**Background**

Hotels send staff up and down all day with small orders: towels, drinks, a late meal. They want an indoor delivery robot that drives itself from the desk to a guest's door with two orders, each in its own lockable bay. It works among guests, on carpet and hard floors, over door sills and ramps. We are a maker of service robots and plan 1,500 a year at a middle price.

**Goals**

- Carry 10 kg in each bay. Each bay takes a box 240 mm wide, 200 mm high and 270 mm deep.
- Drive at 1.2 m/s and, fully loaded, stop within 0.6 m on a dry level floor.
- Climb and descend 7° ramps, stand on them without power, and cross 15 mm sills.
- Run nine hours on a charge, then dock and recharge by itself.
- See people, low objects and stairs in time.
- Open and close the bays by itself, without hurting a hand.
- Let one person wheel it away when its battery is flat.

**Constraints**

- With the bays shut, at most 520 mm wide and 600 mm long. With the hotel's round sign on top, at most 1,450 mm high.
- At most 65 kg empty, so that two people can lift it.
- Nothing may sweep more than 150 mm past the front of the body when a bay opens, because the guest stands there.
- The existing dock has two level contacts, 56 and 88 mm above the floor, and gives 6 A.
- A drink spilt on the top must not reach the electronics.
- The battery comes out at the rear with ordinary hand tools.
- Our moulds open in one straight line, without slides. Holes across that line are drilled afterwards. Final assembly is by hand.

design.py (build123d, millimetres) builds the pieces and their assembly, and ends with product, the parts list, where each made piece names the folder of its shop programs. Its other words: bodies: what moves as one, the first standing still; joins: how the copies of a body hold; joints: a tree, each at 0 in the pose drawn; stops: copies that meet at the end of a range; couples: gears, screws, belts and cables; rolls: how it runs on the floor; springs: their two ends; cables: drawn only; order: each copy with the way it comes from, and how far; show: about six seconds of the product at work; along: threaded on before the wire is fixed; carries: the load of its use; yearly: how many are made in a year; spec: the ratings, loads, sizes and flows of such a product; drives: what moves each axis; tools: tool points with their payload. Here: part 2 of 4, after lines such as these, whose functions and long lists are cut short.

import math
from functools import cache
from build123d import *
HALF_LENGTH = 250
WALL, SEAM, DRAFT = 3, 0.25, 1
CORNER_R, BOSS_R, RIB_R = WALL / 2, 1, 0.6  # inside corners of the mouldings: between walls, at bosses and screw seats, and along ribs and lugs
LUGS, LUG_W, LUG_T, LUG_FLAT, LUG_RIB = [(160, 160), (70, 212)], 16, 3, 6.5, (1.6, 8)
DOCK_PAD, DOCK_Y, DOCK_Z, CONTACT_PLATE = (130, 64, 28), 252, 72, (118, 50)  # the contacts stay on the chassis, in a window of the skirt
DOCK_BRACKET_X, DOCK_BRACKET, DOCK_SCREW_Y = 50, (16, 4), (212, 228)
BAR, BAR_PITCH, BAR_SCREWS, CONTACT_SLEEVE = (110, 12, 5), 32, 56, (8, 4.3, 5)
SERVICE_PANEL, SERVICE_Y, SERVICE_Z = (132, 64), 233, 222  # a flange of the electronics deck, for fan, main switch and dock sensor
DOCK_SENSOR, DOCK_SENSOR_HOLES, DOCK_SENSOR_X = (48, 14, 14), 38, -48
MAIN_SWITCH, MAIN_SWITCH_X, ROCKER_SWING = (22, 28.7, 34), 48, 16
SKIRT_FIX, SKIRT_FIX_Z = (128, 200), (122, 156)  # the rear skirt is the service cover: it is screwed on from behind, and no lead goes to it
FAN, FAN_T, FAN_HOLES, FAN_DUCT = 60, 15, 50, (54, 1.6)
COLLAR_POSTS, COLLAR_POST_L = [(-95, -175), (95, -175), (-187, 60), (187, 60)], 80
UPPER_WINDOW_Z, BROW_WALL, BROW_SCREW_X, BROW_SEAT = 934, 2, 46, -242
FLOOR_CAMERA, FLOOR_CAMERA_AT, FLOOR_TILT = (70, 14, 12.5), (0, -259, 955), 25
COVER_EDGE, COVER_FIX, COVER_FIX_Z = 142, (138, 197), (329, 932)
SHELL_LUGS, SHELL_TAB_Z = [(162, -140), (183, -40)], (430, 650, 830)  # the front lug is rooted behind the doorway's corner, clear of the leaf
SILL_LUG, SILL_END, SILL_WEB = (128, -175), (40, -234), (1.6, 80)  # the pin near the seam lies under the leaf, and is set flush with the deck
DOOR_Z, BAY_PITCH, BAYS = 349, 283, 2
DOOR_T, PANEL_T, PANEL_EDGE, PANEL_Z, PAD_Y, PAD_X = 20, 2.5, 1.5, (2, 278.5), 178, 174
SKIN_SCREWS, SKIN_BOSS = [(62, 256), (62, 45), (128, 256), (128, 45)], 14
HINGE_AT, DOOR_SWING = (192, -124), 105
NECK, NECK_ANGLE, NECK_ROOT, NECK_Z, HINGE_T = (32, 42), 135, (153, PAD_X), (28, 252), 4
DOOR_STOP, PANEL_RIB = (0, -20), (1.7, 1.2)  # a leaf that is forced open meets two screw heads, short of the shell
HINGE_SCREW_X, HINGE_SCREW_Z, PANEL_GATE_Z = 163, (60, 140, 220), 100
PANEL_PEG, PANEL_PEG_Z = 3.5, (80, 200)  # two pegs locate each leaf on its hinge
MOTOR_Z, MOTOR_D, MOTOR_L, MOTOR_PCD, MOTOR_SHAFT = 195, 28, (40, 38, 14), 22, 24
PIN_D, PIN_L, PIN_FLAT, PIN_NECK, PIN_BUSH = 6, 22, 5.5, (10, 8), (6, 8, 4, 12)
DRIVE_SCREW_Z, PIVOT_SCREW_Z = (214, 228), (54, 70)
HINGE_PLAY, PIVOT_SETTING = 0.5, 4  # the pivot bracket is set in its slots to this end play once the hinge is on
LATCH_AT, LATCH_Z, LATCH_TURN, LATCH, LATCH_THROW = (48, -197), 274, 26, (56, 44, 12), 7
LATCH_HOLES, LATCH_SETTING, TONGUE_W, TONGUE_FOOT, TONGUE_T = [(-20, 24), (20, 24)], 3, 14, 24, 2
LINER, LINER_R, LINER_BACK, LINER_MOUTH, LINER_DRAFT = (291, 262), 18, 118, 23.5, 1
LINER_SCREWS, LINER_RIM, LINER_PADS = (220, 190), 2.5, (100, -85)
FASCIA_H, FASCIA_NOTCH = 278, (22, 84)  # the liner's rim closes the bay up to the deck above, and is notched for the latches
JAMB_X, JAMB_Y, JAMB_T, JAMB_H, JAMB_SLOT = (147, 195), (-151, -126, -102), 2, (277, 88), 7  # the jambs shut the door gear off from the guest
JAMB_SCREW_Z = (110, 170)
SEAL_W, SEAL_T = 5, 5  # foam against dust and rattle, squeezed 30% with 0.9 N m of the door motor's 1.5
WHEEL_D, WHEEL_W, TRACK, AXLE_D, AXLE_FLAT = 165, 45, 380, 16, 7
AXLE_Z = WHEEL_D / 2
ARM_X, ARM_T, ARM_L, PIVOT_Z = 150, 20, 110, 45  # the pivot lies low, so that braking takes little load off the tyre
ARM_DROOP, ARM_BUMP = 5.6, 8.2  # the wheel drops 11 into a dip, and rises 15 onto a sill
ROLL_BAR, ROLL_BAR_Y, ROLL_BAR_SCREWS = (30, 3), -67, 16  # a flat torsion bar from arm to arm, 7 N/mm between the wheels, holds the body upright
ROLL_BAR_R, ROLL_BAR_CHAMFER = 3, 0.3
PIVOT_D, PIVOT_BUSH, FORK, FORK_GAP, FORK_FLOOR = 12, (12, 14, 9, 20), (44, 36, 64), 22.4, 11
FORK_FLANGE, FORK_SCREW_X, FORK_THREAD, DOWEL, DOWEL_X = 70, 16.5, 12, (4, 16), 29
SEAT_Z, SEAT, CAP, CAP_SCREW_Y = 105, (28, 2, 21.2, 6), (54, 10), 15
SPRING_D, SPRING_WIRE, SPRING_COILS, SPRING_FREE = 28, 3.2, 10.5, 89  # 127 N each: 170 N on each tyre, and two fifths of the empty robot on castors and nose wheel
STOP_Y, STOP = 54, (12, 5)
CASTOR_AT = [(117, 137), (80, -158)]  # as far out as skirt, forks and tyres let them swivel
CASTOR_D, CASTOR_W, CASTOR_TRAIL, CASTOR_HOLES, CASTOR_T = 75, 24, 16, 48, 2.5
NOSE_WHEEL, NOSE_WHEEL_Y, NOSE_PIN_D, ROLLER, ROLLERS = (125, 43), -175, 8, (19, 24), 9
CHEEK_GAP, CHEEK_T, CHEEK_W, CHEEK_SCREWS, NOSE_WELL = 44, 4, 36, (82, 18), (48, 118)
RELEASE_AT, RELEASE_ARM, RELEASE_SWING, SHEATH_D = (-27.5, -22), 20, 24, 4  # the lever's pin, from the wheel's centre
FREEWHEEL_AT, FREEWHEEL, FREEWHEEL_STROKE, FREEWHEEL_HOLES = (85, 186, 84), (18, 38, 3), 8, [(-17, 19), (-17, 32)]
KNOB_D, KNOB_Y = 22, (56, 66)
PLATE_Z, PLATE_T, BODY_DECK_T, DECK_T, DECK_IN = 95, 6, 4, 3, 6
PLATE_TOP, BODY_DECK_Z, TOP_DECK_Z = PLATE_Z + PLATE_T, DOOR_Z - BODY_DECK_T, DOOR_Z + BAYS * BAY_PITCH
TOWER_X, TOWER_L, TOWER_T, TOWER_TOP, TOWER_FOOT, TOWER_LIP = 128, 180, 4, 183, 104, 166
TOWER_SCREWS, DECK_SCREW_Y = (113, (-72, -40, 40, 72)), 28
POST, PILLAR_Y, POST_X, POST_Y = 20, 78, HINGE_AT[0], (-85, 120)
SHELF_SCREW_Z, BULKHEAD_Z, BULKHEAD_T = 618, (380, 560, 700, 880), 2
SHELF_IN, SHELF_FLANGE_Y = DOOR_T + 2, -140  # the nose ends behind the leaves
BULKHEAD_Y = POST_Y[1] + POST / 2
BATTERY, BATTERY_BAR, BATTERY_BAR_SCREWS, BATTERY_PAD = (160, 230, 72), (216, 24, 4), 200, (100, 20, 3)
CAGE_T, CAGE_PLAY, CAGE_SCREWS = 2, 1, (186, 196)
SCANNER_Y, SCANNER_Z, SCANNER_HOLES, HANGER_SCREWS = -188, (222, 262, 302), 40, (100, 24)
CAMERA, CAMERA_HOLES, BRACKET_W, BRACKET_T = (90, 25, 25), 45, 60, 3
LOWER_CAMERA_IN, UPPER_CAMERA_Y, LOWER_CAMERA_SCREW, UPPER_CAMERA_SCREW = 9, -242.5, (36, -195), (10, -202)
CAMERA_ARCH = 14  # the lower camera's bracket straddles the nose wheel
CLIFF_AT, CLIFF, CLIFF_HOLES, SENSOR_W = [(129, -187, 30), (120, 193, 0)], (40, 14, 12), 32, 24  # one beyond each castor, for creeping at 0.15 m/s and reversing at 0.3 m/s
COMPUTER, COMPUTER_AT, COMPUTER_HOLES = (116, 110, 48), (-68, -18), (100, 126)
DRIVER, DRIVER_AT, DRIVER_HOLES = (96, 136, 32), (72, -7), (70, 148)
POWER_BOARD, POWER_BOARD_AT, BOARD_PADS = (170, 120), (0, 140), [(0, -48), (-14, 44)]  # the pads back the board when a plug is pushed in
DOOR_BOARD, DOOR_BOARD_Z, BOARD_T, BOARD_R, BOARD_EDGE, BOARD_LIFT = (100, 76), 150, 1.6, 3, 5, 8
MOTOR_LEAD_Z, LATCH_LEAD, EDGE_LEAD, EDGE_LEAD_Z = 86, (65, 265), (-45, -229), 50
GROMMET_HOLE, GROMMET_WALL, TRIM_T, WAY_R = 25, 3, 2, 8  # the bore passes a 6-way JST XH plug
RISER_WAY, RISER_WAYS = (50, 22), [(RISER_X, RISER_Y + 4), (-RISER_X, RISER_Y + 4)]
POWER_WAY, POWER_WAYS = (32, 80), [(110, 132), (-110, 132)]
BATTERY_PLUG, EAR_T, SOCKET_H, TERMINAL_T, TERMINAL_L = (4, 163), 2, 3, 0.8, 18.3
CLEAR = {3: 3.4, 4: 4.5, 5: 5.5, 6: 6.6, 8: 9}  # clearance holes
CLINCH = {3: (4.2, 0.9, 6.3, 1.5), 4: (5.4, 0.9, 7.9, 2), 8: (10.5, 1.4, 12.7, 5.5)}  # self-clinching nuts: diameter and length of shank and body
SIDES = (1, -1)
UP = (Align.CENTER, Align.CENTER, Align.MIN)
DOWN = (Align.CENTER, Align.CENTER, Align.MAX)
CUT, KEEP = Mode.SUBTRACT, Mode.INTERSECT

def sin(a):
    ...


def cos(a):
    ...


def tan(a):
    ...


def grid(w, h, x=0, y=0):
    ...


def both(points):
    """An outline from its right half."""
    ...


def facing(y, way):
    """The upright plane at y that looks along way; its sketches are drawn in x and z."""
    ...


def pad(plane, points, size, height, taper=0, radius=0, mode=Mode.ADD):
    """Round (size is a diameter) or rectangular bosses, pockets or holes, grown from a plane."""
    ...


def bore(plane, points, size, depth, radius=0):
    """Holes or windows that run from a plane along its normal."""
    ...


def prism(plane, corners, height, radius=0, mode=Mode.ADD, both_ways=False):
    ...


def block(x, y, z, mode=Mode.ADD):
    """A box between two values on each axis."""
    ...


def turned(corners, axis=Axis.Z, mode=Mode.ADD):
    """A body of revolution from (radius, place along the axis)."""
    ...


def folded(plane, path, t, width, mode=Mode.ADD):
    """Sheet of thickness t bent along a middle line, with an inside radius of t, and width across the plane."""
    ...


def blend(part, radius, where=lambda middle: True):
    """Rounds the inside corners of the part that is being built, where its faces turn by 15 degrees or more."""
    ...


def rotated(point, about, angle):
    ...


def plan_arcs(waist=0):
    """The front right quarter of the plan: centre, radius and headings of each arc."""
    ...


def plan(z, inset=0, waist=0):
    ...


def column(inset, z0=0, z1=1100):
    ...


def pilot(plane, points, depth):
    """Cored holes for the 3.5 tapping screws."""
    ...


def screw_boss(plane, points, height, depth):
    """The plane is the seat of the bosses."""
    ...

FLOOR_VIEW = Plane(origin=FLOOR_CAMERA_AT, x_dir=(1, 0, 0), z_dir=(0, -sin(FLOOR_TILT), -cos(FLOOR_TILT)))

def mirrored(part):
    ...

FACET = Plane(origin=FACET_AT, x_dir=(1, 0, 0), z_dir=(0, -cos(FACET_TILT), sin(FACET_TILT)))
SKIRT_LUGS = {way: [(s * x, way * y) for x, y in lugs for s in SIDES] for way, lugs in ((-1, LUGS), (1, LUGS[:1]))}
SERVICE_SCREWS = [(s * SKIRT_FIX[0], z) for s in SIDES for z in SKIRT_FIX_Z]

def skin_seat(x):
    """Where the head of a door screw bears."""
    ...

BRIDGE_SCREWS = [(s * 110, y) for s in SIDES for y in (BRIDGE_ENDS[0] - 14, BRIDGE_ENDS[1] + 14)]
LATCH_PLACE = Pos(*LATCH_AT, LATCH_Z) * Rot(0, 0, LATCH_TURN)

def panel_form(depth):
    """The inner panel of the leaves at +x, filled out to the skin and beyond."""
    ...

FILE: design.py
def panel_rib():
    """It follows the skin from a hinge screw to the meeting edge."""
    with BuildPart() as rib:
        for cx, cy, r, start, end in plan_arcs()[:2]:
            with BuildSketch(Plane(origin=(cx, cy, 0), x_dir=(0, 0, 1), z_dir=(cos(start), sin(start), 0))) as section:
                root = r - DOOR_T + PANEL_T - 0.02
                Polygon(*both([(PANEL_RIB[0], root - 1), (PANEL_RIB[0], root), (PANEL_RIB[0] / 2, root), (PANEL_RIB[1] / 2, r - WALL - 1)]), align=None)
                fillet(section.vertices().sort_by_distance((0, root, 0))[:2], RIB_R)
            revolve(section.sketch, Axis((cx, cy, 0), (0, 0, 1)), end - start)
        block((PANEL_EDGE + 1.5, HINGE_SCREW_X), (-300, -PAD_Y - 1), (-5, 5), KEEP)
    return rib.part


@cache
def make_right_door_panel():
    seats = [(HINGE_SCREW_X, z) for z in HINGE_SCREW_Z]
    with BuildPart() as panel:
        add(panel_form(0))
        add(panel_form(PANEL_T), mode=CUT)
        pad(facing(-PAD_Y - 1, -1), seats, 7.6, 20, taper=DRAFT)
        blend(panel, BOSS_R)
        with Locations(*((0, 0, z) for z in HINGE_SCREW_Z)):
            add(panel_rib())
        add(column(WALL + 0.2, -10, 300), mode=KEEP)
        block((PAD_X, 300), (-300, 0), (-10, 300), CUT)
        pilot(facing(-PAD_Y, -1), seats, 20)
        pad(facing(-PAD_Y, 1), [(-HINGE_SCREW_X, z) for z in PANEL_PEG_Z], PANEL_PEG, HINGE_T - 0.5, taper=3)
        pad(facing(-PAD_Y, 1), [(-HINGE_SCREW_X, PANEL_GATE_Z)], 4, HINGE_T - 0.5, taper=DRAFT)  # stub of the gate
        for x, z in SKIN_SCREWS:
            bore(facing(skin_seat(x) + 1, -1), [(x, z)], 3.9, PANEL_T + 2)
        bore(facing(-200, -1), [(SKIN_SCREWS[0][0] - 2, LATCH_Z)], (TONGUE_FOOT + 10, TONGUE_T + 0.4), 34)  # keeps the tongue from turning on its screw
    return panel.part


def make_left_door_panel():
    return mirrored(make_right_door_panel())


@cache
def make_right_tongue():
    x, z = SKIN_SCREWS[0]
    y = skin_seat(x) - PANEL_T - TONGUE_T / 2
    w, foot = TONGUE_W / 2, TONGUE_FOOT / 2
    blade = [(LATCH_PLACE * Pos(*p)).position for p in ((-w, 10), (w - 6, 10), (w, 4), (w, 3), (w - 5, 3), (w - 5, -5), (w, -5), (w, -22))]
    with BuildPart() as tongue:
        folded(Plane.YZ.offset(x), [(y, z - 7), (y, LATCH_Z), (y + 6, LATCH_Z)], TONGUE_T, TONGUE_FOOT)
        prism(Plane.XY.offset(LATCH_Z - TONGUE_T / 2), [(x - foot, y + 6), *((p.X, p.Y) for p in blade), (x + foot, y + 10), (x + foot, y + 6)], TONGUE_T)
        bore(facing(y + 2, -1), [(x, z)], 3.9, 4)
    return tongue.part


def make_left_tongue():
    return mirrored(make_right_tongue())


def make_swan_neck_hinge():
    """A double swan neck about the z axis, for either side; z = 0 is halfway between the necks."""
    (inner, outer), half = NECK, (NECK_Z[1] - NECK_Z[0] - HINGE_T) / 2
    x0, x1 = (x - HINGE_AT[0] for x in NECK_ROOT)
    web = -PAD_Y - HINGE_AT[1] + HINGE_T / 2
    root = web + 1.5 * HINGE_T + 2
    with BuildSketch(Plane.XY.offset(half - HINGE_T / 2), Plane.XY.offset(-half - HINGE_T / 2)) as neck:
        Circle(outer)
        Polygon(*(rotated(p, (0, 0), -NECK_ANGLE) for p in ((-6, 0), (-6, -60))), (-60, -60), (x1, -60), (x1, -10), align=None, mode=KEEP)
        Polygon((x0, root), (x1, root), (x1, -20), (-outer, 0), (-outer, -20), align=None)
        Circle(inner, mode=CUT)
        with Locations(Rot(0, 0, -NECK_ANGLE) * Pos(0, -(inner + 4) / 2)):
            Rectangle(12, inner + 4)
        Circle(9)
        with BuildSketch(mode=CUT):
            Circle(PIN_NECK[0] / 2 + 0.1)
            with Locations((0, PIN_NECK[0] / 2 - PIN_NECK[1] - 0.1 - 2)):
                Rectangle(12, 4, mode=CUT)
    with BuildPart() as hinge:
        folded(Plane.YZ.offset((x0 + x1) / 2), [(root, -half), (web, -half), (web, half), (root, half)], HINGE_T, x1 - x0)
        extrude(neck.sketch, HINGE_T, dir=(0, 0, 1))
        bore(facing(web + 3, -1), [(HINGE_SCREW_X - HINGE_AT[0], z - sum(NECK_Z) / 2) for z in HINGE_SCREW_Z], CLEAR[4], 6)
        bore(facing(web + 3, -1), [(HINGE_SCREW_X - HINGE_AT[0], z - sum(NECK_Z) / 2) for z in PANEL_PEG_Z], PANEL_PEG + 0.3, 6)
        bore(facing(web + 3, -1), [(HINGE_SCREW_X - HINGE_AT[0], s * (PANEL_GATE_Z - sum(NECK_Z) / 2)) for s in SIDES], 7, 6)  # clears the stub of the panel's gate
    return hinge.part


POST_FACE = POST_Y[0] - POST / 2 - HINGE_AT[1]
UPPER_BUSH_Z, LOWER_BUSH_Z = NECK_Z[1] - HINGE_T - 1, NECK_Z[0] + HINGE_T + 1 + HINGE_PLAY


def bush_arm(z, width):
    """Cuts a bracket's flange at z down to an eye round the hinge line and a nose for the stop."""
    y = DOOR_STOP[1]
    with BuildSketch(Plane.XY.offset(z - 0.1)) as waste:
        with Locations((0, POST_FACE - 9 - 30)):
            Rectangle(60, 60)
        Polygon(*both([(5, y), (9, 0), (9, 9), (width / 2, POST_FACE - 9)]), align=None, mode=CUT)
        Circle(PIN_BUSH[1] / 2)
        with Locations(DOOR_STOP):
            Circle(5, mode=CUT)
            Circle(2)
    extrude(waste.sketch, HINGE_T + 0.2, dir=(0, 0, 1), mode=CUT)


def make_drive_bracket():
    web, low, high, width = POST_FACE - HINGE_T / 2, MOTOR_Z + HINGE_T / 2, UPPER_BUSH_Z - HINGE_T / 2, MOTOR_D + 2
    with BuildPart() as bracket:
        folded(Plane.YZ, [(-6, low), (web, low), (web, high), (DOOR_STOP[1] - 6, high)], HINGE_T, width)
        bush_arm(UPPER_BUSH_Z - HINGE_T, width)
        for s in SIDES:
            prism(Plane.XY.offset(MOTOR_Z), [(s * width / 2, -1), (s * width / 2, -6), (s * (width / 2 - 4), -6)], HINGE_T, mode=CUT)
        bore(Plane.XY.offset(MOTOR_Z), [(0, -10)], (12.3, 32.3), HINGE_T, 10)
        bore(Plane.XY.offset(MOTOR_Z), [(s * MOTOR_PCD / 2, 0) for s in SIDES], CLEAR[3], HINGE_T)
        bore(facing(web - 3, 1), [(0, z) for z in DRIVE_SCREW_Z], CLEAR[4], 6)
    return bracket.part


def make_pivot_bracket():
    web, low = POST_FACE - HINGE_T / 2, LOWER_BUSH_Z + HINGE_T / 2
    with BuildPart() as bracket:
        folded(Plane.YZ, [(DOOR_STOP[1] - 6, low), (web, low), (web, PIVOT_SCREW_Z[1] + 10)], HINGE_T, POST)
        bush_arm(LOWER_BUSH_Z, POST)
        bore(facing(web - 3, 1), [(0, z) for z in PIVOT_SCREW_Z], (CLEAR[4], CLEAR[4] + PIVOT_SETTING), 6, CLEAR[4])
    return bracket.part


PIN_GROOVE, PIN_R = 2 * HINGE_T + 2, PIN_D / 2 - 0.02
HINGE_PIN = [(7, 2), (7, 0), (PIN_NECK[0] / 2, 0), (PIN_NECK[0] / 2, -HINGE_T + 0.1), (PIN_R, -HINGE_T + 0.1), (PIN_R, -PIN_GROOVE), (2.5, -PIN_GROOVE), (2.5, -PIN_GROOVE - 0.75),
             (PIN_R, -PIN_GROOVE - 0.75), (PIN_R, -HINGE_T - PIN_L + 0.5), (PIN_R - 0.5, -HINGE_T - PIN_L)]
PIN_FLAT_L = 12


def make_hinge_pin():
    """z = 0 is the underside of the head; both flats look to -y."""
    end = HINGE_PIN[-1][1]
    with BuildPart() as pin:
        turned([(0, 2), *HINGE_PIN, (0, end)])
        block((-6, 6), (-10, PIN_NECK[0] / 2 - PIN_NECK[1]), (-HINGE_T, 0), CUT)
        block((-5, 5), (-10, PIN_D / 2 - PIN_FLAT), (end, end + PIN_FLAT_L), CUT)
    return pin.part


def make_jamb():
    """For either side; z = 0 is halfway between the necks, which pass through its two slots."""
    (x, edge), (face, lip, back), (full, web), middle = JAMB_X, JAMB_Y, JAMB_H, sum(NECK_Z) / 2
    foot, necks = POST_X - POST / 2 - JAMB_T / 2, (NECK_Z[1] - NECK_Z[0] - HINGE_T) / 2
    with BuildPart() as jamb:
        folded(Plane.XY, [(edge, face), (x, face), (x, back), (foot, back), (foot, POST_Y[0] + POST / 2 - 1)], JAMB_T, full)
        for s in SIDES:
            block((x - JAMB_T, edge), (lip, 0), (s * web / 2, s * full), CUT)
            block((x - JAMB_T, edge), (face - JAMB_T, face + 3 * JAMB_T), (s * necks - JAMB_SLOT / 2, s * necks + JAMB_SLOT / 2), CUT)
        bore(facing(face - JAMB_T, 1), [(-HINGE_SCREW_X, z - middle) for z in HINGE_SCREW_Z], 7.5, 2 * JAMB_T)  # for the screwdriver
        bore(facing(back - JAMB_T, 1), [(-HINGE_SCREW_X, 0)], 14, 2 * JAMB_T)
        bore(Plane.YZ.offset(foot - JAMB_T), [(POST_Y[0], z - middle) for z in JAMB_SCREW_Z], CLEAR[5], 2 * JAMB_T)
    return jamb.part


LINER_Z = LINER[1] / 2 + LINER_RIM


@cache
def liner_form(depth):
    with BuildPart() as form:
        start = -HALF_LENGTH + LINER_MOUTH - 5
        pad(facing(start, 1), [(0, LINER_Z)], (LINER[0] - 2 * depth, LINER[1] - 2 * depth), LINER_BACK - depth - start, taper=LINER_DRAFT, radius=LINER_R - depth)
        fillet(form.edges().group_by(Axis.Y)[-1], 9 - depth)
    return form.part


def mouth_frame(inset0, inset1, z, size, radius):
    with BuildPart() as frame:
        pad(facing(-150, -1), [(0, z)], size, 100, radius=radius)
        add(column(inset0, -10, 300), mode=KEEP)
        add(column(inset1, -10, 300), mode=CUT)
    return frame.part


def make_bay_liner():
    seats = grid(*LINER_SCREWS, 0, LINER_Z)
    with BuildPart() as liner:
        add(liner_form(0))
        add(mouth_frame(LINER_MOUTH - 1, LINER_MOUTH + WALL, FASCIA_H / 2, (LINER[0] + 2 * LINER_RIM, FASCIA_H), 3))
        for s in SIDES:
            block([s * x for x in FASCIA_NOTCH], (-300, 0), (LATCH_Z - LATCH[2] / 2 - 1, 300), CUT)
        add(liner_form(WALL), mode=CUT)
        add(column(LINER_MOUTH, -10, 300), mode=KEEP)
        blend(liner, CORNER_R, lambda p: p.Z < LINER[1] + LINER_RIM)
        screw_boss(facing(BULKHEAD_Y, -1), seats, BULKHEAD_Y - LINER_BACK + 1, BULKHEAD_Y - LINER_BACK)
        blend(liner, BOSS_R, lambda p: all(math.hypot(p.X - x, p.Z - z) > 3 for x, z in seats))
        pad(facing(BULKHEAD_Y, -1), [(0, LINER_Z)], 3.8, BULKHEAD_Y - LINER_BACK + 1, taper=-DRAFT)  # stub of the gate
    return liner.part


def make_door_seal():
    with BuildPart() as seal:
        rim = SEAL_W - WALL
        add(mouth_frame(LINER_MOUTH - SEAL_T, LINER_MOUTH, LINER_Z, (LINER[0] + 2 * rim, LINER[1] + 2 * rim), LINER_R + rim))
        bore(facing(-150, -1), [(0, LINER_Z)], (LINER[0] - 2 * WALL, LINER[1] - 2 * WALL), 100, LINER_R - WALL)
    return seal.part


def make_meeting_seal():
    """On the edge of the right leaf's panel, which has the mould's draft."""
    back, front = ((PANEL_EDGE + (inset + 5) * tan(DRAFT), inset - HALF_LENGTH) for inset in (LINER_MOUTH - SEAL_T, LINER_MOUTH - SEAL_T - SEAL_W))
    with BuildPart() as seal:
        prism(Plane.XY.offset(PANEL_Z[0] + 5.5), [back, *((x - SEAL_T, y) for x, y in (back, front)), front], LINER[1])
    return seal.part


# ---------------------------------------------------------------- Frame

POSTS = [(s * POST_X, y) for y in POST_Y for s in SIDES]
PILLARS = grid(2 * ARM_X, 2 * PILLAR_Y)
LUG_SCREWS = [(s * x, y) for s in SIDES for x, y in SHELL_LUGS]
SILL_PINS, SILL_END_PINS = ([(s * x, y) for s in SIDES] for x, y in (SILL_LUG, SILL_END))
LATCH_SCREWS = [(s * p.X, p.Y) for s in SIDES for p in ((LATCH_PLACE * Pos(*hole)).position for hole in LATCH_HOLES)]
LOWER_CAMERA_FIX, UPPER_CAMERA_FIX = ([(s * x, y) for s in SIDES] for x, y in (LOWER_CAMERA_SCREW, UPPER_CAMERA_SCREW))
BAY_Z = [DOOR_Z + k * BAY_PITCH for k in range(BAYS)]
LEAD_HOLES = [(s * x, z + h) for z in BAY_Z for x, h in ((HINGE_SCREW_X, MOTOR_LEAD_Z), (LATCH_LEAD[0], LATCH_LEAD[1] - 4)) for s in SIDES]
POST_L, PILLAR_L, END_THREAD = BAYS * BAY_PITCH - DECK_T, BODY_DECK_Z - TOWER_TOP, 16


def deck(z, t, tab_way, hole, lugs):
    """A full deck on z, with two tabs for the rear cover and the ways for the risers; hole takes the covers' screws."""
    (x, y), middle, plane = COVER_FIX, z + t / 2, Plane.XY.offset(z)
    extrude(Face(plan(z, DECK_IN, 1)), t, dir=(0, 0, 1))
    bore(plane, [(s * x, y + 14) for s in SIDES], (28, 56), t, 2)
    for s in SIDES:
        folded(Plane.YZ.offset(s * x), [(y - 15, middle), (y - t / 2, middle), (y - t / 2, COVER_FIX_Z[tab_way > 0] + tab_way * 8)], t, 18)
    bore(facing(y - 5, 1), [(s * x, COVER_FIX_Z[tab_way > 0]) for s in SIDES], hole, 10)
    bore(plane, RISER_WAYS, RISER_WAY, t, WAY_R)
    bore(plane, POSTS, CLEAR[6], t)
    bore(plane, lugs, hole, t)


def latch_slots(z):
    """Each latch is set along them to its tongue."""
    for s in SIDES:
        bore(Plane(Pos(s * LATCH_AT[0], LATCH_AT[1], z) * Rot(0, 0, s * LATCH_TURN)), LATCH_HOLES, (CLEAR[3], CLEAR[3] + LATCH_SETTING), DECK_T, CLEAR[3])


def make_body_deck():
    plane = Plane.XY.offset(BODY_DECK_Z)
    with BuildPart() as plate:
        deck(BODY_DECK_Z, BODY_DECK_T, -1, 4, SILL_PINS + SILL_END_PINS)
        bore(plane, PILLARS, CLEAR[6], BODY_DECK_T)
        bore(plane, COLLAR_POSTS, CLEAR[4], BODY_DECK_T)
        bore(plane, grid(*HANGER_SCREWS, 0, SCANNER_Y), 4, BODY_DECK_T)
    return plate.part


def make_top_deck():
    plane = Plane.XY.offset(TOP_DECK_Z - DECK_T)
    with BuildPart() as plate:
        deck(TOP_DECK_Z - DECK_T, DECK_T, 1, CLINCH[4][0], LUG_SCREWS)
        bore(plane, [(x + math.copysign(LUG_FLAT + 41, x), y) for x, y in LUG_SCREWS], (80, LUG_W + 5), DECK_T, 1.5)  # for the roots of the lugs
        latch_slots(TOP_DECK_Z - DECK_T)
        bore(plane, [*BRIDGE_SCREWS, *UPPER_CAMERA_FIX], CLINCH[4][0], DECK_T)
    return plate.part


def make_shelf():
    z, x, front = BAY_Z[1] - DECK_T, POST_X - POST / 2 - DECK_T / 2, SHELF_FLANGE_Y
    with BuildPart() as shelf:
        extrude(Face(plan(z, SHELF_IN, 1)), DECK_T, dir=(0, 0, 1))
        block((-x + 9, x - 9), (-300, BULKHEAD_Y - 1), (z, z + DECK_T), KEEP)
        foot, top = SHELF_SCREW_Z - 10, z + DECK_T / 2
        folded(Plane.XZ.offset(-(front + BULKHEAD_Y - 1) / 2), [(-x, foot), (-x, top), (x, top), (x, foot)], DECK_T, BULKHEAD_Y - 1 - front)
        bore(Plane.YZ.offset(-POST_X), [(y, SHELF_SCREW_Z) for y in POST_Y], CLEAR[5], 2 * POST_X)
        latch_slots(z)
    return shelf.part


def board_holes(size, x=0, y=0):
    return grid(size[0] - 2 * BOARD_EDGE, size[1] - 2 * BOARD_EDGE, x, y)


def make_bulkhead():
    plane = facing(BULKHEAD_Y, 1)
    with BuildPart() as wall:
        pad(plane, [(0, DOOR_Z + POST_L / 2)], (2 * POST_X + POST, POST_L - 2), BULKHEAD_T, radius=4)
        bore(plane, [(s * POST_X, z) for s in SIDES for z in (*BULKHEAD_Z, *SHELL_TAB_Z)], CLEAR[5], BULKHEAD_T)
        for z in BAY_Z:
            bore(plane, grid(*LINER_SCREWS, 0, z + LINER_Z), CLEAR[4], BULKHEAD_T)
            bore(plane, [(0, z + LINER_Z)], 9, BULKHEAD_T)  # for the stub of the liner's gate
            bore(plane, board_holes(DOOR_BOARD, 0, z + DOOR_BOARD_Z), 4.2, BULKHEAD_T)
            bore(plane, [(s * HINGE_SCREW_X, z + h) for s in SIDES for h in HINGE_SCREW_Z], 14, BULKHEAD_T)  # for the screwdriver
        bore(plane, LEAD_HOLES, GROMMET_HOLE + 0.1, BULKHEAD_T)  # the grommet asks for +0.2 / -0
    return wall.part


def post(length):
    with BuildSketch() as section:
        RectangleRounded(POST, POST, 1)
    extrude(section.sketch, length)
    for plane in (Plane.XY, Plane.XY.offset(length - END_THREAD)):
        bore(plane, [(0, 0)], 6, END_THREAD)


def make_pillar():
    with BuildPart() as pillar:
        post(PILLAR_L)
    return pillar.part


BRACKET_THREAD = 10
CROSS_HOLE_Z = [SHELF_SCREW_Z - DOOR_Z, *(k * BAY_PITCH + z for k in range(BAYS) for z in JAMB_SCREW_Z)]
BRACKET_Z = [k * BAY_PITCH + z for k in range(BAYS) for z in (*PIVOT_SCREW_Z, *DRIVE_SCREW_Z)]


def make_front_post():
    with BuildPart() as upright:
        post(POST_L)
        bore(Plane.YZ.offset(-POST), [(0, z) for z in CROSS_HOLE_Z], 5, 2 * POST)
        bore(facing(-POST / 2, 1), [(0, z) for z in BRACKET_Z], 4, BRACKET_THREAD)
    return upright.part


def make_rear_post():
    with BuildPart() as upright:
        post(POST_L)
        bore(Plane.YZ.offset(-POST), [(0, SHELF_SCREW_Z - DOOR_Z)], 5, 2 * POST)
        bore(facing(-POST, 1), [(0, z - DOOR_Z) for z in (*BULKHEAD_Z, *SHELL_TAB_Z)], 5, 2 * POST)
    return upright.part


def make_scanner_hanger():
    low, high, x = SCANNER_Z[2] + BRACKET_T / 2, BODY_DECK_Z - BRACKET_T / 2, HANGER_SCREWS[0] / 2 - 15
    with BuildPart() as hanger:
        folded(Plane.XZ, [(-x - 23, high), (-x, high), (-x, low), (x, low), (x, high), (x + 23, high)], BRACKET_T, SCANNER_HOLES + 12)
        bore(Plane.XY.offset(low - 2), grid(SCANNER_HOLES, SCANNER_HOLES), CLEAR[3], 4)
        bore(Plane.XY.offset(high - 2), grid(*HANGER_SCREWS), CLEAR[4], 4)
    return hanger.part


UPPER_CAMERA = Plane(origin=(0, UPPER_CAMERA_Y, UPPER_WINDOW_Z), x_dir=(1, 0, 0), z_dir=(0, -1, 0))
LOWER_CAMERA = FACET.offset(-LOWER_CAMERA_IN)


def camera_bracket(camera, path, z, screws, width=BRACKET_W):
    with BuildPart() as bracket:
        folded(Plane.YZ, [(screws[0][1] + 8, z + BRACKET_T / 2), *path], BRACKET_T, width)
        bore(camera.offset(-CAMERA[2] - BRACKET_T - 1), [(s * CAMERA_HOLES / 2, 0) for s in SIDES], CLEAR[3], BRACKET_T + 2)
        bore(Plane.XY.offset(z), screws, CLEAR[4], BRACKET_T)
    return bracket.part


def make_upper_camera_bracket():
    """Its top reaches forward into the brow, and carries the floor camera."""
    y = UPPER_CAMERA_Y + CAMERA[2] + BRACKET_T / 2
    tip = FLOOR_VIEW.from_local_coords((0, 5.5, -FLOOR_CAMERA[2] - BRACKET_T / 2))
    with BuildPart() as bracket:
        add(camera_bracket(UPPER_CAMERA, [(y, TOP_DECK_Z + BRACKET_T / 2), (y, tip.Z - (y - tip.Y) * tan(FLOOR_TILT)), (tip.Y, tip.Z)], TOP_DECK_Z, UPPER_CAMERA_FIX))
        bore(FLOOR_VIEW.offset(-FLOOR_CAMERA[2] - BRACKET_T - 1), [(s * CAMERA_HOLES / 2, 0) for s in SIDES], CLEAR[3], BRACKET_T + 2)
    return bracket.part


def make_lower_camera_bracket():
    knee, top = (LOWER_CAMERA.from_local_coords((0, v, -CAMERA[2] - BRACKET_T / 2)) for v in (-18, CAMERA[1] / 2))
    with BuildPart() as bracket:
        add(camera_bracket(LOWER_CAMERA, [(knee.Y, PLATE_TOP + BRACKET_T / 2), (knee.Y, knee.Z), (top.Y, top.Z)], PLATE_TOP, LOWER_CAMERA_FIX, CAMERA[0]))
        bore(Plane.XY.offset(PLATE_TOP), [(0, NOSE_WHEEL_Y)], NOSE_WELL, CAMERA_ARCH)
    return bracket.part


# ---------------------------------------------------------------- Chassis and suspension

CASTORS = [(s * x, y) for s in SIDES for x, y in CASTOR_AT]
CASTOR_SCREWS = [p for at in CASTORS for p in grid(CASTOR_HOLES, CASTOR_HOLES, *at)]

FORK_HOLES, DOWEL_HOLES = ([(s * x, 0) for s in SIDES] for x in (FORK_SCREW_X, DOWEL_X))
FORK_SCREWS, DOWELS = ([(s * ARM_X + x, -ARM_L) for s in SIDES for x, _ in holes] for holes in (FORK_HOLES, DOWEL_HOLES))
CLIFFS = [(s * x, y, s * a) for x, y, a in CLIFF_AT for s in SIDES]
FOOT_SCREWS = [(s * TOWER_SCREWS[0], y) for s in SIDES for y in TOWER_SCREWS[1]]
CLIFF_SCREWS = [rotated((x + s * CLIFF_HOLES / 2, y), (x, y), a) for x, y, a in CLIFFS for s in SIDES]
SKIRT_SCREWS = SKIRT_LUGS[-1]
CHEEK_FIX, NOSE_AXLE = grid(*CHEEK_SCREWS, 0, NOSE_WHEEL_Y), (NOSE_WHEEL_Y, NOSE_WHEEL[0] / 2)
DOCK_FIX = [(s * DOCK_BRACKET_X, y) for s in SIDES for y in DOCK_SCREW_Y]
FREEWHEEL_FIX = [(FREEWHEEL_AT[0] + x, FREEWHEEL_AT[1] + y) for x, y in FREEWHEEL_HOLES]
UNIT_SCREWS = [*grid(*COMPUTER_HOLES, *COMPUTER_AT), *grid(*DRIVER_HOLES, *DRIVER_AT)]
PIVOT, LIP_Z, DECK_TOP = (-ARM_L, PIVOT_Z), TOWER_TOP - TOWER_T, TOWER_TOP + DECK_T
BATTERY_Y = SKIRT_FIX[1] - 2 - BATTERY[1] / 2  # the bar squeezes its pad to 2
CAGE_FIX, BATTERY_BAR_Z = grid(*CAGE_SCREWS, 0, BATTERY_Y), sum(SKIRT_FIX_Z) / 2
BATTERY_BAR_FIX = [(s * BATTERY_BAR_SCREWS / 2, BATTERY_BAR_Z) for s in SIDES]


def make_base_plate():
    plane, wheel, arm = Plane.XY.offset(PLATE_Z), (TRACK - WHEEL_W) / 2 - 6.5, ARM_X - ARM_T / 2 - 6
    well = [(260, -92), (260, 92), (wheel, 92), (wheel, 40), (arm, 40), (arm, 20), (TOWER_FOOT - 2, 20), (TOWER_FOOT - 2, -20), (arm, -20), (arm, -92)]
    with BuildPart() as plate:
        extrude(Face(plan(PLATE_Z, DECK_IN)), PLATE_T, dir=(0, 0, 1))
        for s in SIDES:
            prism(plane, [(s * x, y) for x, y in well], PLATE_T, 5, CUT)
        bore(plane, [(x, y + math.copysign(LUG_FLAT + 40, y)) for way in SIDES for x, y in SKIRT_LUGS[way]], (LUG_W + 5, 80), PLATE_T, 1.5)  # for the roots of the lugs
        bore(plane, [(0, NOSE_WHEEL_Y)], NOSE_WELL, PLATE_T, 4)
        bore(plane, CASTOR_SCREWS, 6, PLATE_T)
        bore(plane, FORK_SCREWS, CLEAR[6], PLATE_T)
        bore(plane, DOWELS, DOWEL[0] + 0.1, PLATE_T)  # the dowels keep each wheel straight within 0.1 degree
        bore(plane, [*FOOT_SCREWS, *CAGE_FIX, *CHEEK_FIX], 5, PLATE_T)
        bore(plane, [*SKIRT_SCREWS, *LOWER_CAMERA_FIX, *DOCK_FIX, *FREEWHEEL_FIX], 4, PLATE_T)
        bore(plane, CLIFF_SCREWS, 3, PLATE_T)
        bore(plane, [at[:2] for at in CLIFFS], 12, PLATE_T)  # for the sensors' plugs
        bore(plane, [(EDGE_LEAD[0], EDGE_LEAD[1] - 10)], (16, 36), PLATE_T, 6)  # the safety edge's lead comes away with the skirt
    return plate.part


def make_nose_cheek():
    x, high = (CHEEK_GAP + CHEEK_T) / 2, PLATE_Z - CHEEK_T / 2
    with BuildPart() as cheek:
        folded(Plane.XZ, [(x, NOSE_AXLE[1] - 10), (x, high), (CHEEK_SCREWS[0] / 2 + 7, high)], CHEEK_T, CHEEK_W)
        bore(Plane.YZ, [(0, NOSE_AXLE[1])], NOSE_PIN_D + 0.2, CHEEK_GAP)
        bore(Plane.XY.offset(PLATE_Z - CHEEK_T), grid(*CHEEK_SCREWS)[:2], CLEAR[5], CHEEK_T)
    return cheek.part


NOSE_R, NOSE_GROOVE = NOSE_PIN_D / 2 - 0.02, CHEEK_GAP + 2 * CHEEK_T + 0.4
NOSE_PIN = [(6, 2), (6, 0), (NOSE_R, 0), (NOSE_R, -NOSE_GROOVE), (3, -NOSE_GROOVE), (3, -NOSE_GROOVE - 0.75), (NOSE_R, -NOSE_GROOVE - 0.75),
            (NOSE_R, -NOSE_GROOVE - 2.1), (NOSE_R - 0.5, -NOSE_GROOVE - 2.6)]


def make_nose_pin():
    with BuildPart() as pin:
        turned([(0, 2), *NOSE_PIN, (0, NOSE_PIN[-1][1])])
    return pin.part


FORK_SECTION = both([(FORK_GAP / 2, FORK_FLOOR), (FORK_GAP / 2, FORK[2]), (FORK[0] / 2, FORK[2]), (FORK[0] / 2, FORK_FLOOR), (FORK_FLANGE / 2, FORK_FLOOR), (FORK_FLANGE / 2, 0)])


def make_pivot_fork():
    """It hangs under the base plate, which lies on z = 0."""
    with BuildPart() as fork:
        prism(Plane.XZ, FORK_SECTION, FORK[1] / 2, both_ways=True)
        bore(Plane.YZ.offset(-FORK[0]), [(0, PLATE_Z - PIVOT_Z)], PIVOT_D, 2 * FORK[0])
        bore(Plane.XY, FORK_HOLES, 6, FORK_THREAD)
        bore(Plane.XY, DOWEL_HOLES, DOWEL[0], FORK_FLOOR)  # H7, for ISO 2338 m6
    return fork.part


PIVOT_R, PIVOT_GROOVE = PIVOT_D / 2 - 0.02, FORK[0] + 0.15
PIVOT_PIN = [(8, 2), (8, 0), (PIVOT_R, 0), (PIVOT_R, -PIVOT_GROOVE), (4.5, -PIVOT_GROOVE), (4.5, -PIVOT_GROOVE - 1.15), (PIVOT_R, -PIVOT_GROOVE - 1.15),
             (PIVOT_R, -FORK[0] - 3.5), (PIVOT_R - 1, -FORK[0] - 4.5)]


def make_pivot_pin():
    with BuildPart() as pin:
        turned([(0, 2), *PIVOT_PIN, (0, PIVOT_PIN[-1][1])])
    return pin.part


ARM_FOOT, ARM_R, ARM_THREADS = AXLE_Z - AXLE_FLAT + 0.3, 6.5, (14, 10, 15)
ROLL_BAR_SEAT = PIVOT_Z + ROLL_BAR[1] / 2  # the bar lies in a plane with the pivots, so that it is never bent on edge


def arm_outline():
    """Seen from +x. The tail's two faces lie flat on their stops at the ends of the swing."""
    low = [rotated((STOP_Y + d, PLATE_TOP + STOP[1]), PIVOT, ARM_DROOP) for d in (-16, 18)]
    high = [rotated((STOP_Y + d, LIP_Z - STOP[1]), PIVOT, -ARM_BUMP) for d in (12, -14)]
    (y, z), half = PIVOT, CAP[0] / 2
    bar_seat = [(ROLL_BAR_Y - s * (ROLL_BAR[0] / 2 + 6), ROLL_BAR_SEAT) for s in SIDES]
    with BuildSketch() as outline:
        with BuildLine():
            Polyline((y - 13, z - 13), (y + 12, z - 13), *bar_seat, (-half - 6, ARM_FOOT), (half + 3, ARM_FOOT), *low, *high,
                     (half - 1, SEAT_Z + 30), (half - 9, SEAT_Z), (-half, SEAT_Z), (y + 4, z + 13), (y - 13, z + 13), close=True)
        make_face()
        fillet(outline.vertices(), ARM_R)
        with Locations((0, AXLE_Z - 10)):
            SlotCenterToCenter(20, AXLE_D, rotation=90, mode=CUT)
    return outline.sketch


def make_suspension_arm():
    with BuildPart() as arm:
        extrude(Plane.YZ * arm_outline(), ARM_T / 2, both=True)
        bore(Plane.YZ.offset(-ARM_T), [PIVOT], PIVOT_BUSH[1], 2 * ARM_T)
        chamfer([e for e in arm.edges().filter_by(GeomType.CIRCLE) if abs(e.radius - PIVOT_BUSH[1] / 2) < 0.01], 0.4)
        bore(Plane.XY.offset(ARM_FOOT), [(0, s * CAP_SCREW_Y) for s in SIDES], 6, ARM_THREADS[0])
        bore(Plane.XY.offset(SEAT_Z - ARM_THREADS[1]), [(0, 0)], 4, ARM_THREADS[1])
        bore(Plane.XY.offset(ROLL_BAR_SEAT), [(0, ROLL_BAR_Y + s * ROLL_BAR_SCREWS / 2) for s in SIDES], 5, ARM_THREADS[2])
    return arm.part


def roll_bar_blank():
    with BuildPart() as bar:
        pad(Plane.XY, [(0, 0)], (2 * ARM_X + ARM_T, ROLL_BAR[0]), ROLL_BAR[1], radius=ROLL_BAR_R)
        bore(Plane.XY, grid(2 * ARM_X, ROLL_BAR_SCREWS), CLEAR[5], ROLL_BAR[1])
    return bar.part


def make_roll_bar():
    with BuildPart() as bar:
        add(roll_bar_blank())
        chamfer([edge for face in bar.faces().filter_by(Plane.XY) for edge in face.outer_wire().edges()], ROLL_BAR_CHAMFER)
    return bar.part


def make_axle_cap():
    with BuildPart() as cap:
        Box(ARM_T, *CAP, align=UP)
        bore(Plane.XY, [(0, s * CAP_SCREW_Y) for s in SIDES], CLEAR[6], CAP[1])
    return cap.part


SPRING_SEAT = [(SEAT[0] / 2, 0), (SEAT[0] / 2, SEAT[1]), (SEAT[2] / 2, SEAT[1]), (SEAT[2] / 2, SEAT[1] + SEAT[3] - 1), (SEAT[2] / 2 - 1, SEAT[1] + SEAT[3])]
SPRING_Z = (SEAT_Z + SEAT[1], LIP_Z - SEAT[1])


def make_spring_seat():
    with BuildPart() as seat:
        turned([(CLEAR[4] / 2, 0), *SPRING_SEAT, (CLEAR[4] / 2, SEAT[1] + SEAT[3])])
    return seat.part


def make_suspension_spring():
    with BuildPart() as spring:
        Cylinder(SPRING_D / 2, SPRING_Z[1] - SPRING_Z[0], align=UP)
        Cylinder(SPRING_D / 2 - SPRING_WIRE, SPRING_Z[1] - SPRING_Z[0], align=UP, mode=CUT)
    return spring.part


def make_spring_tower():
    x, low, high, lip = TOWER_X + TOWER_T / 2, PLATE_TOP + TOWER_T / 2, TOWER_TOP - TOWER_T / 2, Plane.XY.offset(LIP_Z)
    with BuildPart() as tower:
        folded(Plane.XZ, [(TOWER_FOOT, low), (x, low), (x, high), (TOWER_LIP, high)], TOWER_T, TOWER_L)
        bore(Plane.YZ.offset(TOWER_FOOT - 1), [(0, PLATE_TOP)], (44, 70), 40, 10)  # arch for the motor lead
        bore(Plane.XY.offset(PLATE_TOP), [(TOWER_SCREWS[0], y) for y in TOWER_SCREWS[1]], CLEAR[5], TOWER_T)
        bore(lip, [(ARM_X, s * PILLAR_Y) for s in SIDES], CLEAR[6], TOWER_T)
        bore(lip, [(ARM_X, k * DECK_SCREW_Y) for k in (-1, 0, 1)], 4, TOWER_T)
    return tower.part


CAGE_ROOF = PLATE_TOP + BATTERY[2] + CAGE_PLAY


def make_battery_cage():
    """A tunnel that the pack slides into from the rear, with a stop in front, and two ears for the bar and the rear skirt."""
    t, front, rear = CAGE_T, BATTERY_Y - BATTERY[1] / 2, SKIRT_FIX[1] - 10
    x, foot, low, high = BATTERY[0] / 2 + CAGE_PLAY + t / 2, CAGE_SCREWS[0] / 2 + 8, PLATE_TOP + t / 2, CAGE_ROOF + t / 2
    with BuildPart() as cage:
        folded(Plane.XZ.offset(-(front + 8 + rear) / 2), [(-foot, low), (-x, low), (-x, high), (x, high), (x, low), (foot, low)], t, rear - front - 8)
        folded(Plane.YZ, [(front + 9, high), (front - t / 2, high), (front - t / 2, high - 30)], t, BATTERY[0] - 30)
        for s in SIDES:
            ear = [(s * x, rear - 1), (s * x, SKIRT_FIX[1] - t / 2), (s * (SKIRT_FIX[0] + 10), SKIRT_FIX[1] - t / 2)]
            folded(Plane.XY.offset(BATTERY_BAR_Z), ear, t, SKIRT_FIX_Z[1] - SKIRT_FIX_Z[0] + 16)
        bore(Plane.XY.offset(CAGE_ROOF), [(0, BATTERY_Y)], (BATTERY[0] - 50, BATTERY[1] - 80), t, 10)
        bore(Plane.XY.offset(PLATE_TOP), CAGE_FIX, CLEAR[5], t)
        bore(facing(SKIRT_FIX[1], -1), [*SERVICE_SCREWS, *BATTERY_BAR_FIX], CLINCH[4][0], t)
    return cage.part


def make_battery_bar():
    with BuildPart() as bar:
        pad(Plane.XY, [(0, 0)], BATTERY_BAR[:2], BATTERY_BAR[2], radius=4)
        bore(Plane.XY, [(x, 0) for x, _ in BATTERY_BAR_FIX], CLEAR[4], BATTERY_BAR[2])
    return bar.part


SERVICE = Plane(origin=(0, SERVICE_Y, SERVICE_Z), x_dir=(-1, 0, 0), z_dir=(0, 1, 0))
DOCK_SENSOR_FIX = [(-DOCK_SENSOR_X, s * DOCK_SENSOR_HOLES / 2) for s in SIDES]


def make_electronics_deck():
    plane, x, y, rear = Plane.XY.offset(TOWER_TOP), TOWER_X + 8, PILLAR_Y - POST / 2 - 4, 204
    panel, middle, bend = SERVICE.offset(-DECK_T), TOWER_TOP + DECK_T / 2, SERVICE_Y - DECK_T / 2
    with BuildPart() as plate:
        prism(plane, both([(x, -PILLAR_Y - 10), (x, -y), (TOWER_LIP, -y), (TOWER_LIP, y), (x, y), (x, 180), (x - 30, rear)]), DECK_T, 4)
        folded(Plane.YZ, [(rear, middle), (bend, middle), (bend, SERVICE_Z + SERVICE_PANEL[1] / 2)], DECK_T, SERVICE_PANEL[0])
        bore(plane, grid(2 * ARM_X, 2 * DECK_SCREW_Y), CLEAR[4], DECK_T)
        bore(plane, [(s * ARM_X, 0) for s in SIDES], 7, DECK_T)  # over the tips of the spring seats' screws
        bore(plane, UNIT_SCREWS, CLINCH[4][0], DECK_T)
        bore(plane, board_holes(POWER_BOARD, *POWER_BOARD_AT), 4.2, DECK_T)
        bore(plane, POWER_WAYS, POWER_WAY, DECK_T, WAY_R)
        bore(panel, [(0, 0)], FAN_DUCT[0], DECK_T)
        bore(panel, grid(FAN_HOLES, FAN_HOLES), CLINCH[4][0], DECK_T)  # for the fan's screws, with the drill of the clinch nuts
        bore(panel, [(-MAIN_SWITCH_X, 0)], MAIN_SWITCH[:2], DECK_T, 0.5)
        bore(panel, [(-DOCK_SENSOR_X, 0)], 12, DECK_T)  # for the sensor's plug
        bore(panel, DOCK_SENSOR_FIX, CLINCH[3][0], DECK_T)
    return plate.part


def make_dock_bracket():
    (w, t), y = DOCK_BRACKET, DOCK_Y - WALL
    with BuildPart() as bracket:
        folded(Plane.YZ, [(DOCK_SCREW_Y[0] - 7, PLATE_Z - t / 2), (y - t / 2, PLATE_Z - t / 2), (y - t / 2, DOCK_Z - (BAR_PITCH + BAR[1]) / 2)], t, w)
        bore(Plane.XY.offset(PLATE_Z - t), [(0, y) for y in DOCK_SCREW_Y], CLEAR[4], t)
        bore(facing(y, -1), [(0, DOCK_Z)], 4, t)
    return bracket.part


def make_contact_plate():
    with BuildPart() as plate:
        pad(Plane.XY, [(0, 0)], CONTACT_PLATE, WALL, radius=4)
        bore(Plane.XY, [*grid(BAR_SCREWS, BAR_PITCH), *((s * DOCK_BRACKET_X, 0) for s in SIDES)], CLEAR[4], WALL)
        bore(Plane.XY, [(0, s * BAR_PITCH / 2) for s in SIDES], CONTACT_SLEEVE[0] + 0.6, WALL)  # the sleeves clamp each lug to its bar, metal on metal
    return plate.part


BAR_HOLES, BAR_Z = [(k * BAR_SCREWS / 2, 0) for k in (-1, 0, 1)], [DOCK_Z - s * BAR_PITCH / 2 for s in SIDES]


def make_contact_bar():
    with BuildPart() as bar:
        Box(*BAR, align=UP)
        bore(Plane.XY, BAR_HOLES, 4, BAR[2])
    return bar.part


def bare_board(size):
    with BuildPart() as board:
        pad(Plane.XY, [(0, 0)], size, BOARD_T, radius=BOARD_R)
        bore(Plane.XY, board_holes(size), 3.2, BOARD_T)
    return board.part


def make_power_board():
    return bare_board(POWER_BOARD)


def make_door_board():
    return bare_board(DOOR_BOARD)



HEADS = {"ISO7380": {3: (5.7, 1.65), 4: (7.6, 2.2), 5: (9.5, 2.75), 6: (10.5, 3.3)}, "ISO4762": {4: (7, 4), 6: (10, 6)}, "TAPPING": {3.5: (6.6, 2.9), 4.8: (9.1, 4)}}


def screw_size(name):
    kind, size = name.split()
    return kind, *(float(v) for v in size.strip("M").split("x"))


@cache
def make_screw(name):
    kind, d, length = screw_size(name)
    with BuildPart() as screw:
        if kind == "ISO4026":
            Cylinder(d / 2, length, align=DOWN)
            top = 0
        else:
            across, top = HEADS[kind][d]
            r, point = across / 2, 0.8 * d if kind == "TAPPING" else 0.12 * d
            head = [(r, 0.9 * top), (0.9 * r, top)] if kind == "ISO4762" else [(r, 0.3 * top), (0.8 * r, 0.7 * top), (0.5 * r, top)]
            turned([(0, -length), (max(d / 2 - point, 0.35), -length), (d / 2, point - length), (d / 2, 0), (r, 0), *head, (0, top)])
        with BuildSketch(Plane.XY.offset(top)):
            RegularPolygon(0.33 * d, 6)
        extrude(amount=-0.35 * d, mode=CUT)
    return screw.part


def sleeve(outside, inside, z0, z1):
    with BuildPart() as part:
        turned([(inside / 2, z0), (outside / 2, z0), (outside / 2, z1), (inside / 2, z1)])
    return part.part


def rod(d, length, edge):
    with BuildPart() as part:
        Cylinder(d / 2, length, align=UP)
        chamfer(part.edges().filter_by(GeomType.CIRCLE), edge)
    return part.part


def hexagon(flats, hole, length):
    with BuildPart() as part:
        with BuildSketch():
            RegularPolygon(flats / 2, 6, major_radius=False)
            Circle(hole / 2, mode=CUT)
        extrude(amount=length)
    return part.part


def make_bush(inside, outside, length, flange):
    with BuildPart() as bush:
        turned([(inside / 2, 1), (flange / 2, 1), (flange / 2, 0), (outside / 2, 0), (outside / 2, 1.5 - length), (outside / 2 - 0.3, 1 - length), (inside / 2, 1 - length)])
    return bush.part


def make_e_clip(groove, outside, t):
    with BuildPart() as clip:
        add(sleeve(outside, groove, 0, t))
        prism(Plane.XY, both([(0.42 * groove, 0), (0.42 * groove, 0.3 * groove), (0.6 * groove, outside)]), t, mode=CUT)
    return clip.part


def make_rubber_pad():
    with BuildPart() as foot:
        Cone(STOP[0] / 2 - 0.95, STOP[0] / 2, STOP[1], align=DOWN)
    return foot.part


HUB, HUB_SHOULDER, STATOR_X = (65, 56), 12, (-3, 17)  # radii of rim and stator
BRAKE_R, BRAKE_X, BRAKE_HUB = 44, (-25, -7), (18, -15)  # radius and end of the rotor's hub, which turns the brake's disc
AXLE_SHOULDER, AXLE_END = ARM_X + ARM_T / 2 - TRACK / 2, ARM_X - ARM_T / 2 - 4 - TRACK / 2


def make_hub_stator():
    """About the x axis, which points away from the robot."""
    r, (inner, outer) = HUB[1], STATOR_X
    with BuildPart() as stator:
        turned([(0, AXLE_END), (AXLE_D / 2 - 0.8, AXLE_END), (AXLE_D / 2 - 0.02, AXLE_END + 0.8), (AXLE_D / 2 - 0.02, AXLE_SHOULDER), (HUB_SHOULDER, AXLE_SHOULDER),
                (HUB_SHOULDER, inner), (r, inner), (r, outer), (0, outer)], Axis.X)
        block((AXLE_END, AXLE_SHOULDER), (-10, 10), (-10, -AXLE_FLAT), CUT)
    return stator.part


WIRE_Z, SHEATH_STOP = RELEASE_AT[1] - RELEASE_ARM, RELEASE_AT[0] - 20


def make_wheel_brake():
    """Fast on the axle; its springs close it when the coil has no current and its lever is not pulled."""
    (inner, outer), r, end, (x, z) = BRAKE_X, BRAKE_HUB[0] + 0.2, BRAKE_HUB[1] - 0.2, RELEASE_AT
    with BuildPart() as brake:
        turned([(HUB_SHOULDER, inner), (BRAKE_R - 1, inner), (BRAKE_R, inner + 1), (BRAKE_R, outer), (r, outer), (r, end), (HUB_SHOULDER, end)], Axis.X)
        pad(Plane.YZ.offset(x - 2), [(s * 6, z) for s in SIDES], (3, 6), inner - x + 2)  # lugs and pin of the lever
        pad(Plane.XZ.offset(-6), [RELEASE_AT], 2, 12)
        folded(Plane.XZ, [(inner + 3, 2 - BRAKE_R), (inner + 3, -6 - BRAKE_R), (SHEATH_STOP, -6 - BRAKE_R), (SHEATH_STOP, WIRE_Z + 5)], 2, 12)  # stop of the cable's sheath
        bore(Plane.YZ.offset(SHEATH_STOP - 1), [(0, WIRE_Z)], SHEATH_D + 0.5, 2)
    return brake.part


def make_brake_lever():
    x, z = RELEASE_AT
    with BuildPart() as lever:
        pad(Plane.XZ.offset(-4.4), [(x, z - RELEASE_ARM / 2 - 1)], (4, RELEASE_ARM + 6), 8.8, radius=2)
        bore(Plane.XZ.offset(-5), [RELEASE_AT], 2.1, 10)
    return lever.part


def make_freewheel_control():
    """It hangs under the base plate; the knob's rod runs along y, and both cables leave at y = 0."""
    (w, length, ear), top = FREEWHEEL, PLATE_Z - FREEWHEEL_AT[2]
    with BuildPart() as case:
        pad(facing(0, 1), [(0, (top - w / 2) / 2)], (w, top + w / 2), length, radius=2)
        block((FREEWHEEL_HOLES[0][0] - 6, 0), (0, length), (top - ear, top))
        bore(Plane.XY.offset(top - ear), FREEWHEEL_HOLES, CLEAR[4], ear)
        bore(facing(0, 1), [(0, 0)], 10.1, length)
        bore(facing(6, 1), [(0, 0)], 13.1, 6 + FREEWHEEL_STROKE)
    return case.part


def make_freewheel_knob():
    with BuildPart() as knob:
        pad(facing(KNOB_Y[0], 1), [(0, 0)], KNOB_D, KNOB_Y[1] - KNOB_Y[0])
        fillet(knob.edges().filter_by(GeomType.CIRCLE), 3)
        pad(facing(6, 1), [(0, 0)], 10, KNOB_Y[0] - 6)
        pad(facing(6, 1), [(0, 0)], 13, 6)
    return knob.part


def make_hub_rotor():
    (rim, r), (inner, outer), (hub, end) = HUB, STATOR_X, BRAKE_HUB
    w, dish, eye = WHEEL_W / 2, BRAKE_X[1] + 0.5, HUB_SHOULDER + 0.05
    with BuildPart() as rotor:
        turned([(eye, end), (hub, end), (hub, dish), (rim - 7, dish), (rim - 4, -w), (rim, -w), (rim, w), (rim - 4, w), (rim - 5, w - 2), (27, w - 2), (24, w), (0, w),
                (0, outer + 0.2), (r + 0.5, outer + 0.2), (r + 0.5, inner - 0.2), (eye, inner - 0.2)], Axis.X)
    return rotor.part


def make_tyre():
    with BuildPart() as tyre:
        turned([(HUB[0], -WHEEL_W / 2), (WHEEL_D / 2, -WHEEL_W / 2), (WHEEL_D / 2, WHEEL_W / 2), (HUB[0], WHEEL_W / 2)], Axis.X)
        fillet(tyre.edges().filter_by(GeomType.CIRCLE).group_by(SortBy.RADIUS)[-1], 8)
    return tyre.part


CASTOR_AXLE = (CASTOR_TRAIL, CASTOR_D / 2 - PLATE_Z)


def make_castor_plate():
    with BuildPart() as plate:
        pad(Plane.XY.offset(-CASTOR_T), [(0, 0)], (CASTOR_HOLES + 12, CASTOR_HOLES + 12), CASTOR_T, radius=5)
        bore(Plane.XY.offset(-CASTOR_T), grid(CASTOR_HOLES, CASTOR_HOLES), CLEAR[6], CASTOR_T)
        turned([(0, -CASTOR_T), (20, -CASTOR_T), (17, -6), (5, -6), (5, -13.1), (8, -13.1), (6, -15.5), (0, -15.5)])  # upper race and king pin
    return plate.part


def make_castor_fork():
    half = CASTOR_W / 2 + 2
    with BuildPart() as fork:
        folded(Plane.XZ, [(-half - 1, -CASTOR_D), (-half - 1, -12), (half + 1, -12), (half + 1, -CASTOR_D)], 2, 80)
        y, z = CASTOR_AXLE
        prism(Plane.YZ, [(-20, -10), (20, -10), (y + 10, z + 2), (y + 6, z - 9), (y - 8, z - 9), (-20, -18)], 20, mode=KEEP, both_ways=True)
        turned([(0, -11), (20, -11), (18, -6.1), (0, -6.1)])  # lower race
        bore(Plane.XY.offset(-14), [(0, 0)], 10.1, 10)
        pad(Plane.YZ.offset(-half - 2), [CASTOR_AXLE], 8, 2 * half + 4)
        for s in SIDES:
            pad(Plane.YZ.offset(s * (half + 3) - 1), [CASTOR_AXLE], 13, 2)
    return fork.part


def make_castor_wheel():
    r, w = CASTOR_D / 2, CASTOR_W / 2
    with BuildPart() as wheel:
        half = [(4.05, w + 1.8), (9, w + 1.8), (9, 5), (r - 9, 5), (r - 8, w), (r, w)]
        turned([*half, *((a, -b) for a, b in half[::-1])], Axis.X)
        fillet(wheel.edges().filter_by(GeomType.CIRCLE).group_by(SortBy.RADIUS)[-1], 4)
    return wheel.part


def make_nose_wheel():
    """Two staggered rows of barrel rollers, which turn on pins of their own and are drawn fast"""
    (d, w), (across, length) = NOSE_WHEEL, ROLLER
    pins, end = (d - across) / 2, math.sqrt(d ** 2 - length ** 2) / 2
    with BuildPart() as roller:
        with BuildSketch(Plane.YZ) as barrel:
            with BuildLine():
                ThreePointArc((-length / 2, end), (0, d / 2), (length / 2, end))
                Polyline((length / 2, end), (length / 2, pins), (-length / 2, pins), (-length / 2, end))
            make_face()
        revolve(barrel.sketch, Axis((0, 0, pins), (0, 1, 0)))
    with BuildPart() as wheel:
        half = [(NOSE_PIN_D / 2, w / 2), (7, w / 2), (7, w / 2 - 2), (16, w / 2 - 2), (18, w / 4 + 4), (pins + 3, w / 4 + 4), (pins + 3, w / 4 - 4), (36, w / 4 - 4)]
        turned([*half, *((a, -b) for a, b in half[::-1])], Axis.X)
        with Locations(*(Pos((-1) ** k * w / 4, 0, 0) * Rot(180 * k / ROLLERS, 0, 0) for k in range(2 * ROLLERS))):
            add(roller.part)
    return wheel.part


def make_battery():
    with BuildPart() as pack:
        Box(*BATTERY, align=UP)
        fillet(pack.edges().filter_by(Axis.Z), 6)
        fillet(pack.edges().group_by(Axis.Z)[-1], 3)
        pad(facing(BATTERY[1] / 2, 1), [(-BATTERY_PLUG[0], BATTERY_PLUG[1] - PLATE_TOP)], (22, 12), 6, radius=2)
    return pack.part


def make_battery_pad():
    with BuildPart() as foam:
        Box(*BATTERY_PAD, align=DOWN)
    return foam.part


def cased_unit(size, holes):
    """A finned case on a plate with two ears."""
    with BuildPart() as unit:
        pad(Plane.XY, [(0, 0)], (size[0], holes[1] + 12), EAR_T, radius=4)
        bore(Plane.XY, grid(*holes), CLEAR[4], EAR_T)
        pad(Plane.XY, [(0, 0)], size[:2], size[2], radius=3)
        bore(Plane.XY.offset(size[2] - 6), [(9 * k, 4) for k in range(-4, 5)], (5, size[1] - 60), 6)
    return unit.part


def make_computer():
    with BuildPart() as computer:
        add(cased_unit(COMPUTER, COMPUTER_HOLES))
        pad(Plane.XY.offset(COMPUTER[2]), [(0, -COMPUTER[1] / 2 + 15)], (COMPUTER[0] - 12, 14), SOCKET_H)
        for way in SIDES:
            pad(facing(way * COMPUTER[1] / 2, way), [(0, COMPUTER[2] / 2 + 10 * way)], (COMPUTER[0] - 8, 16), SOCKET_H)
    return computer.part


def make_motor_driver():
    with BuildPart() as driver:
        add(cased_unit(DRIVER, DRIVER_HOLES))
        pad(Plane.XY.offset(DRIVER[2]), [(0, DRIVER[1] / 2 - 11)], (DRIVER[0] - 8, 14), SOCKET_H)
    return driver.part


def make_scanner():
    """It hangs from its mounting face at z = 0."""
    low, middle, top = SCANNER_Z
    with BuildPart() as scanner:
        pad(Plane.XY.offset(middle - top), [(0, 0)], (60, 60), top - middle, radius=6)
        turned([(0, low - top), (23, low - top), (26, low - top + 3), (28, middle - top), (0, middle - top)])
        bore(Plane.XY.offset(-7), grid(SCANNER_HOLES, SCANNER_HOLES), 3, 7)
    return scanner.part


def make_camera(size, radius):
    """It looks along z from z = 0."""
    back = Plane.XY.offset(-size[2])
    with BuildPart() as camera:
        pad(back, [(0, 0)], size[:2], size[2], radius=radius)
        bore(Plane.XY.offset(-1), [(-25, 0), (-8, 0), (10, 0), (25, 0)], 8, 1)
        bore(back, [(s * CAMERA_HOLES / 2, 0) for s in SIDES], 3, 4)
    return camera.part
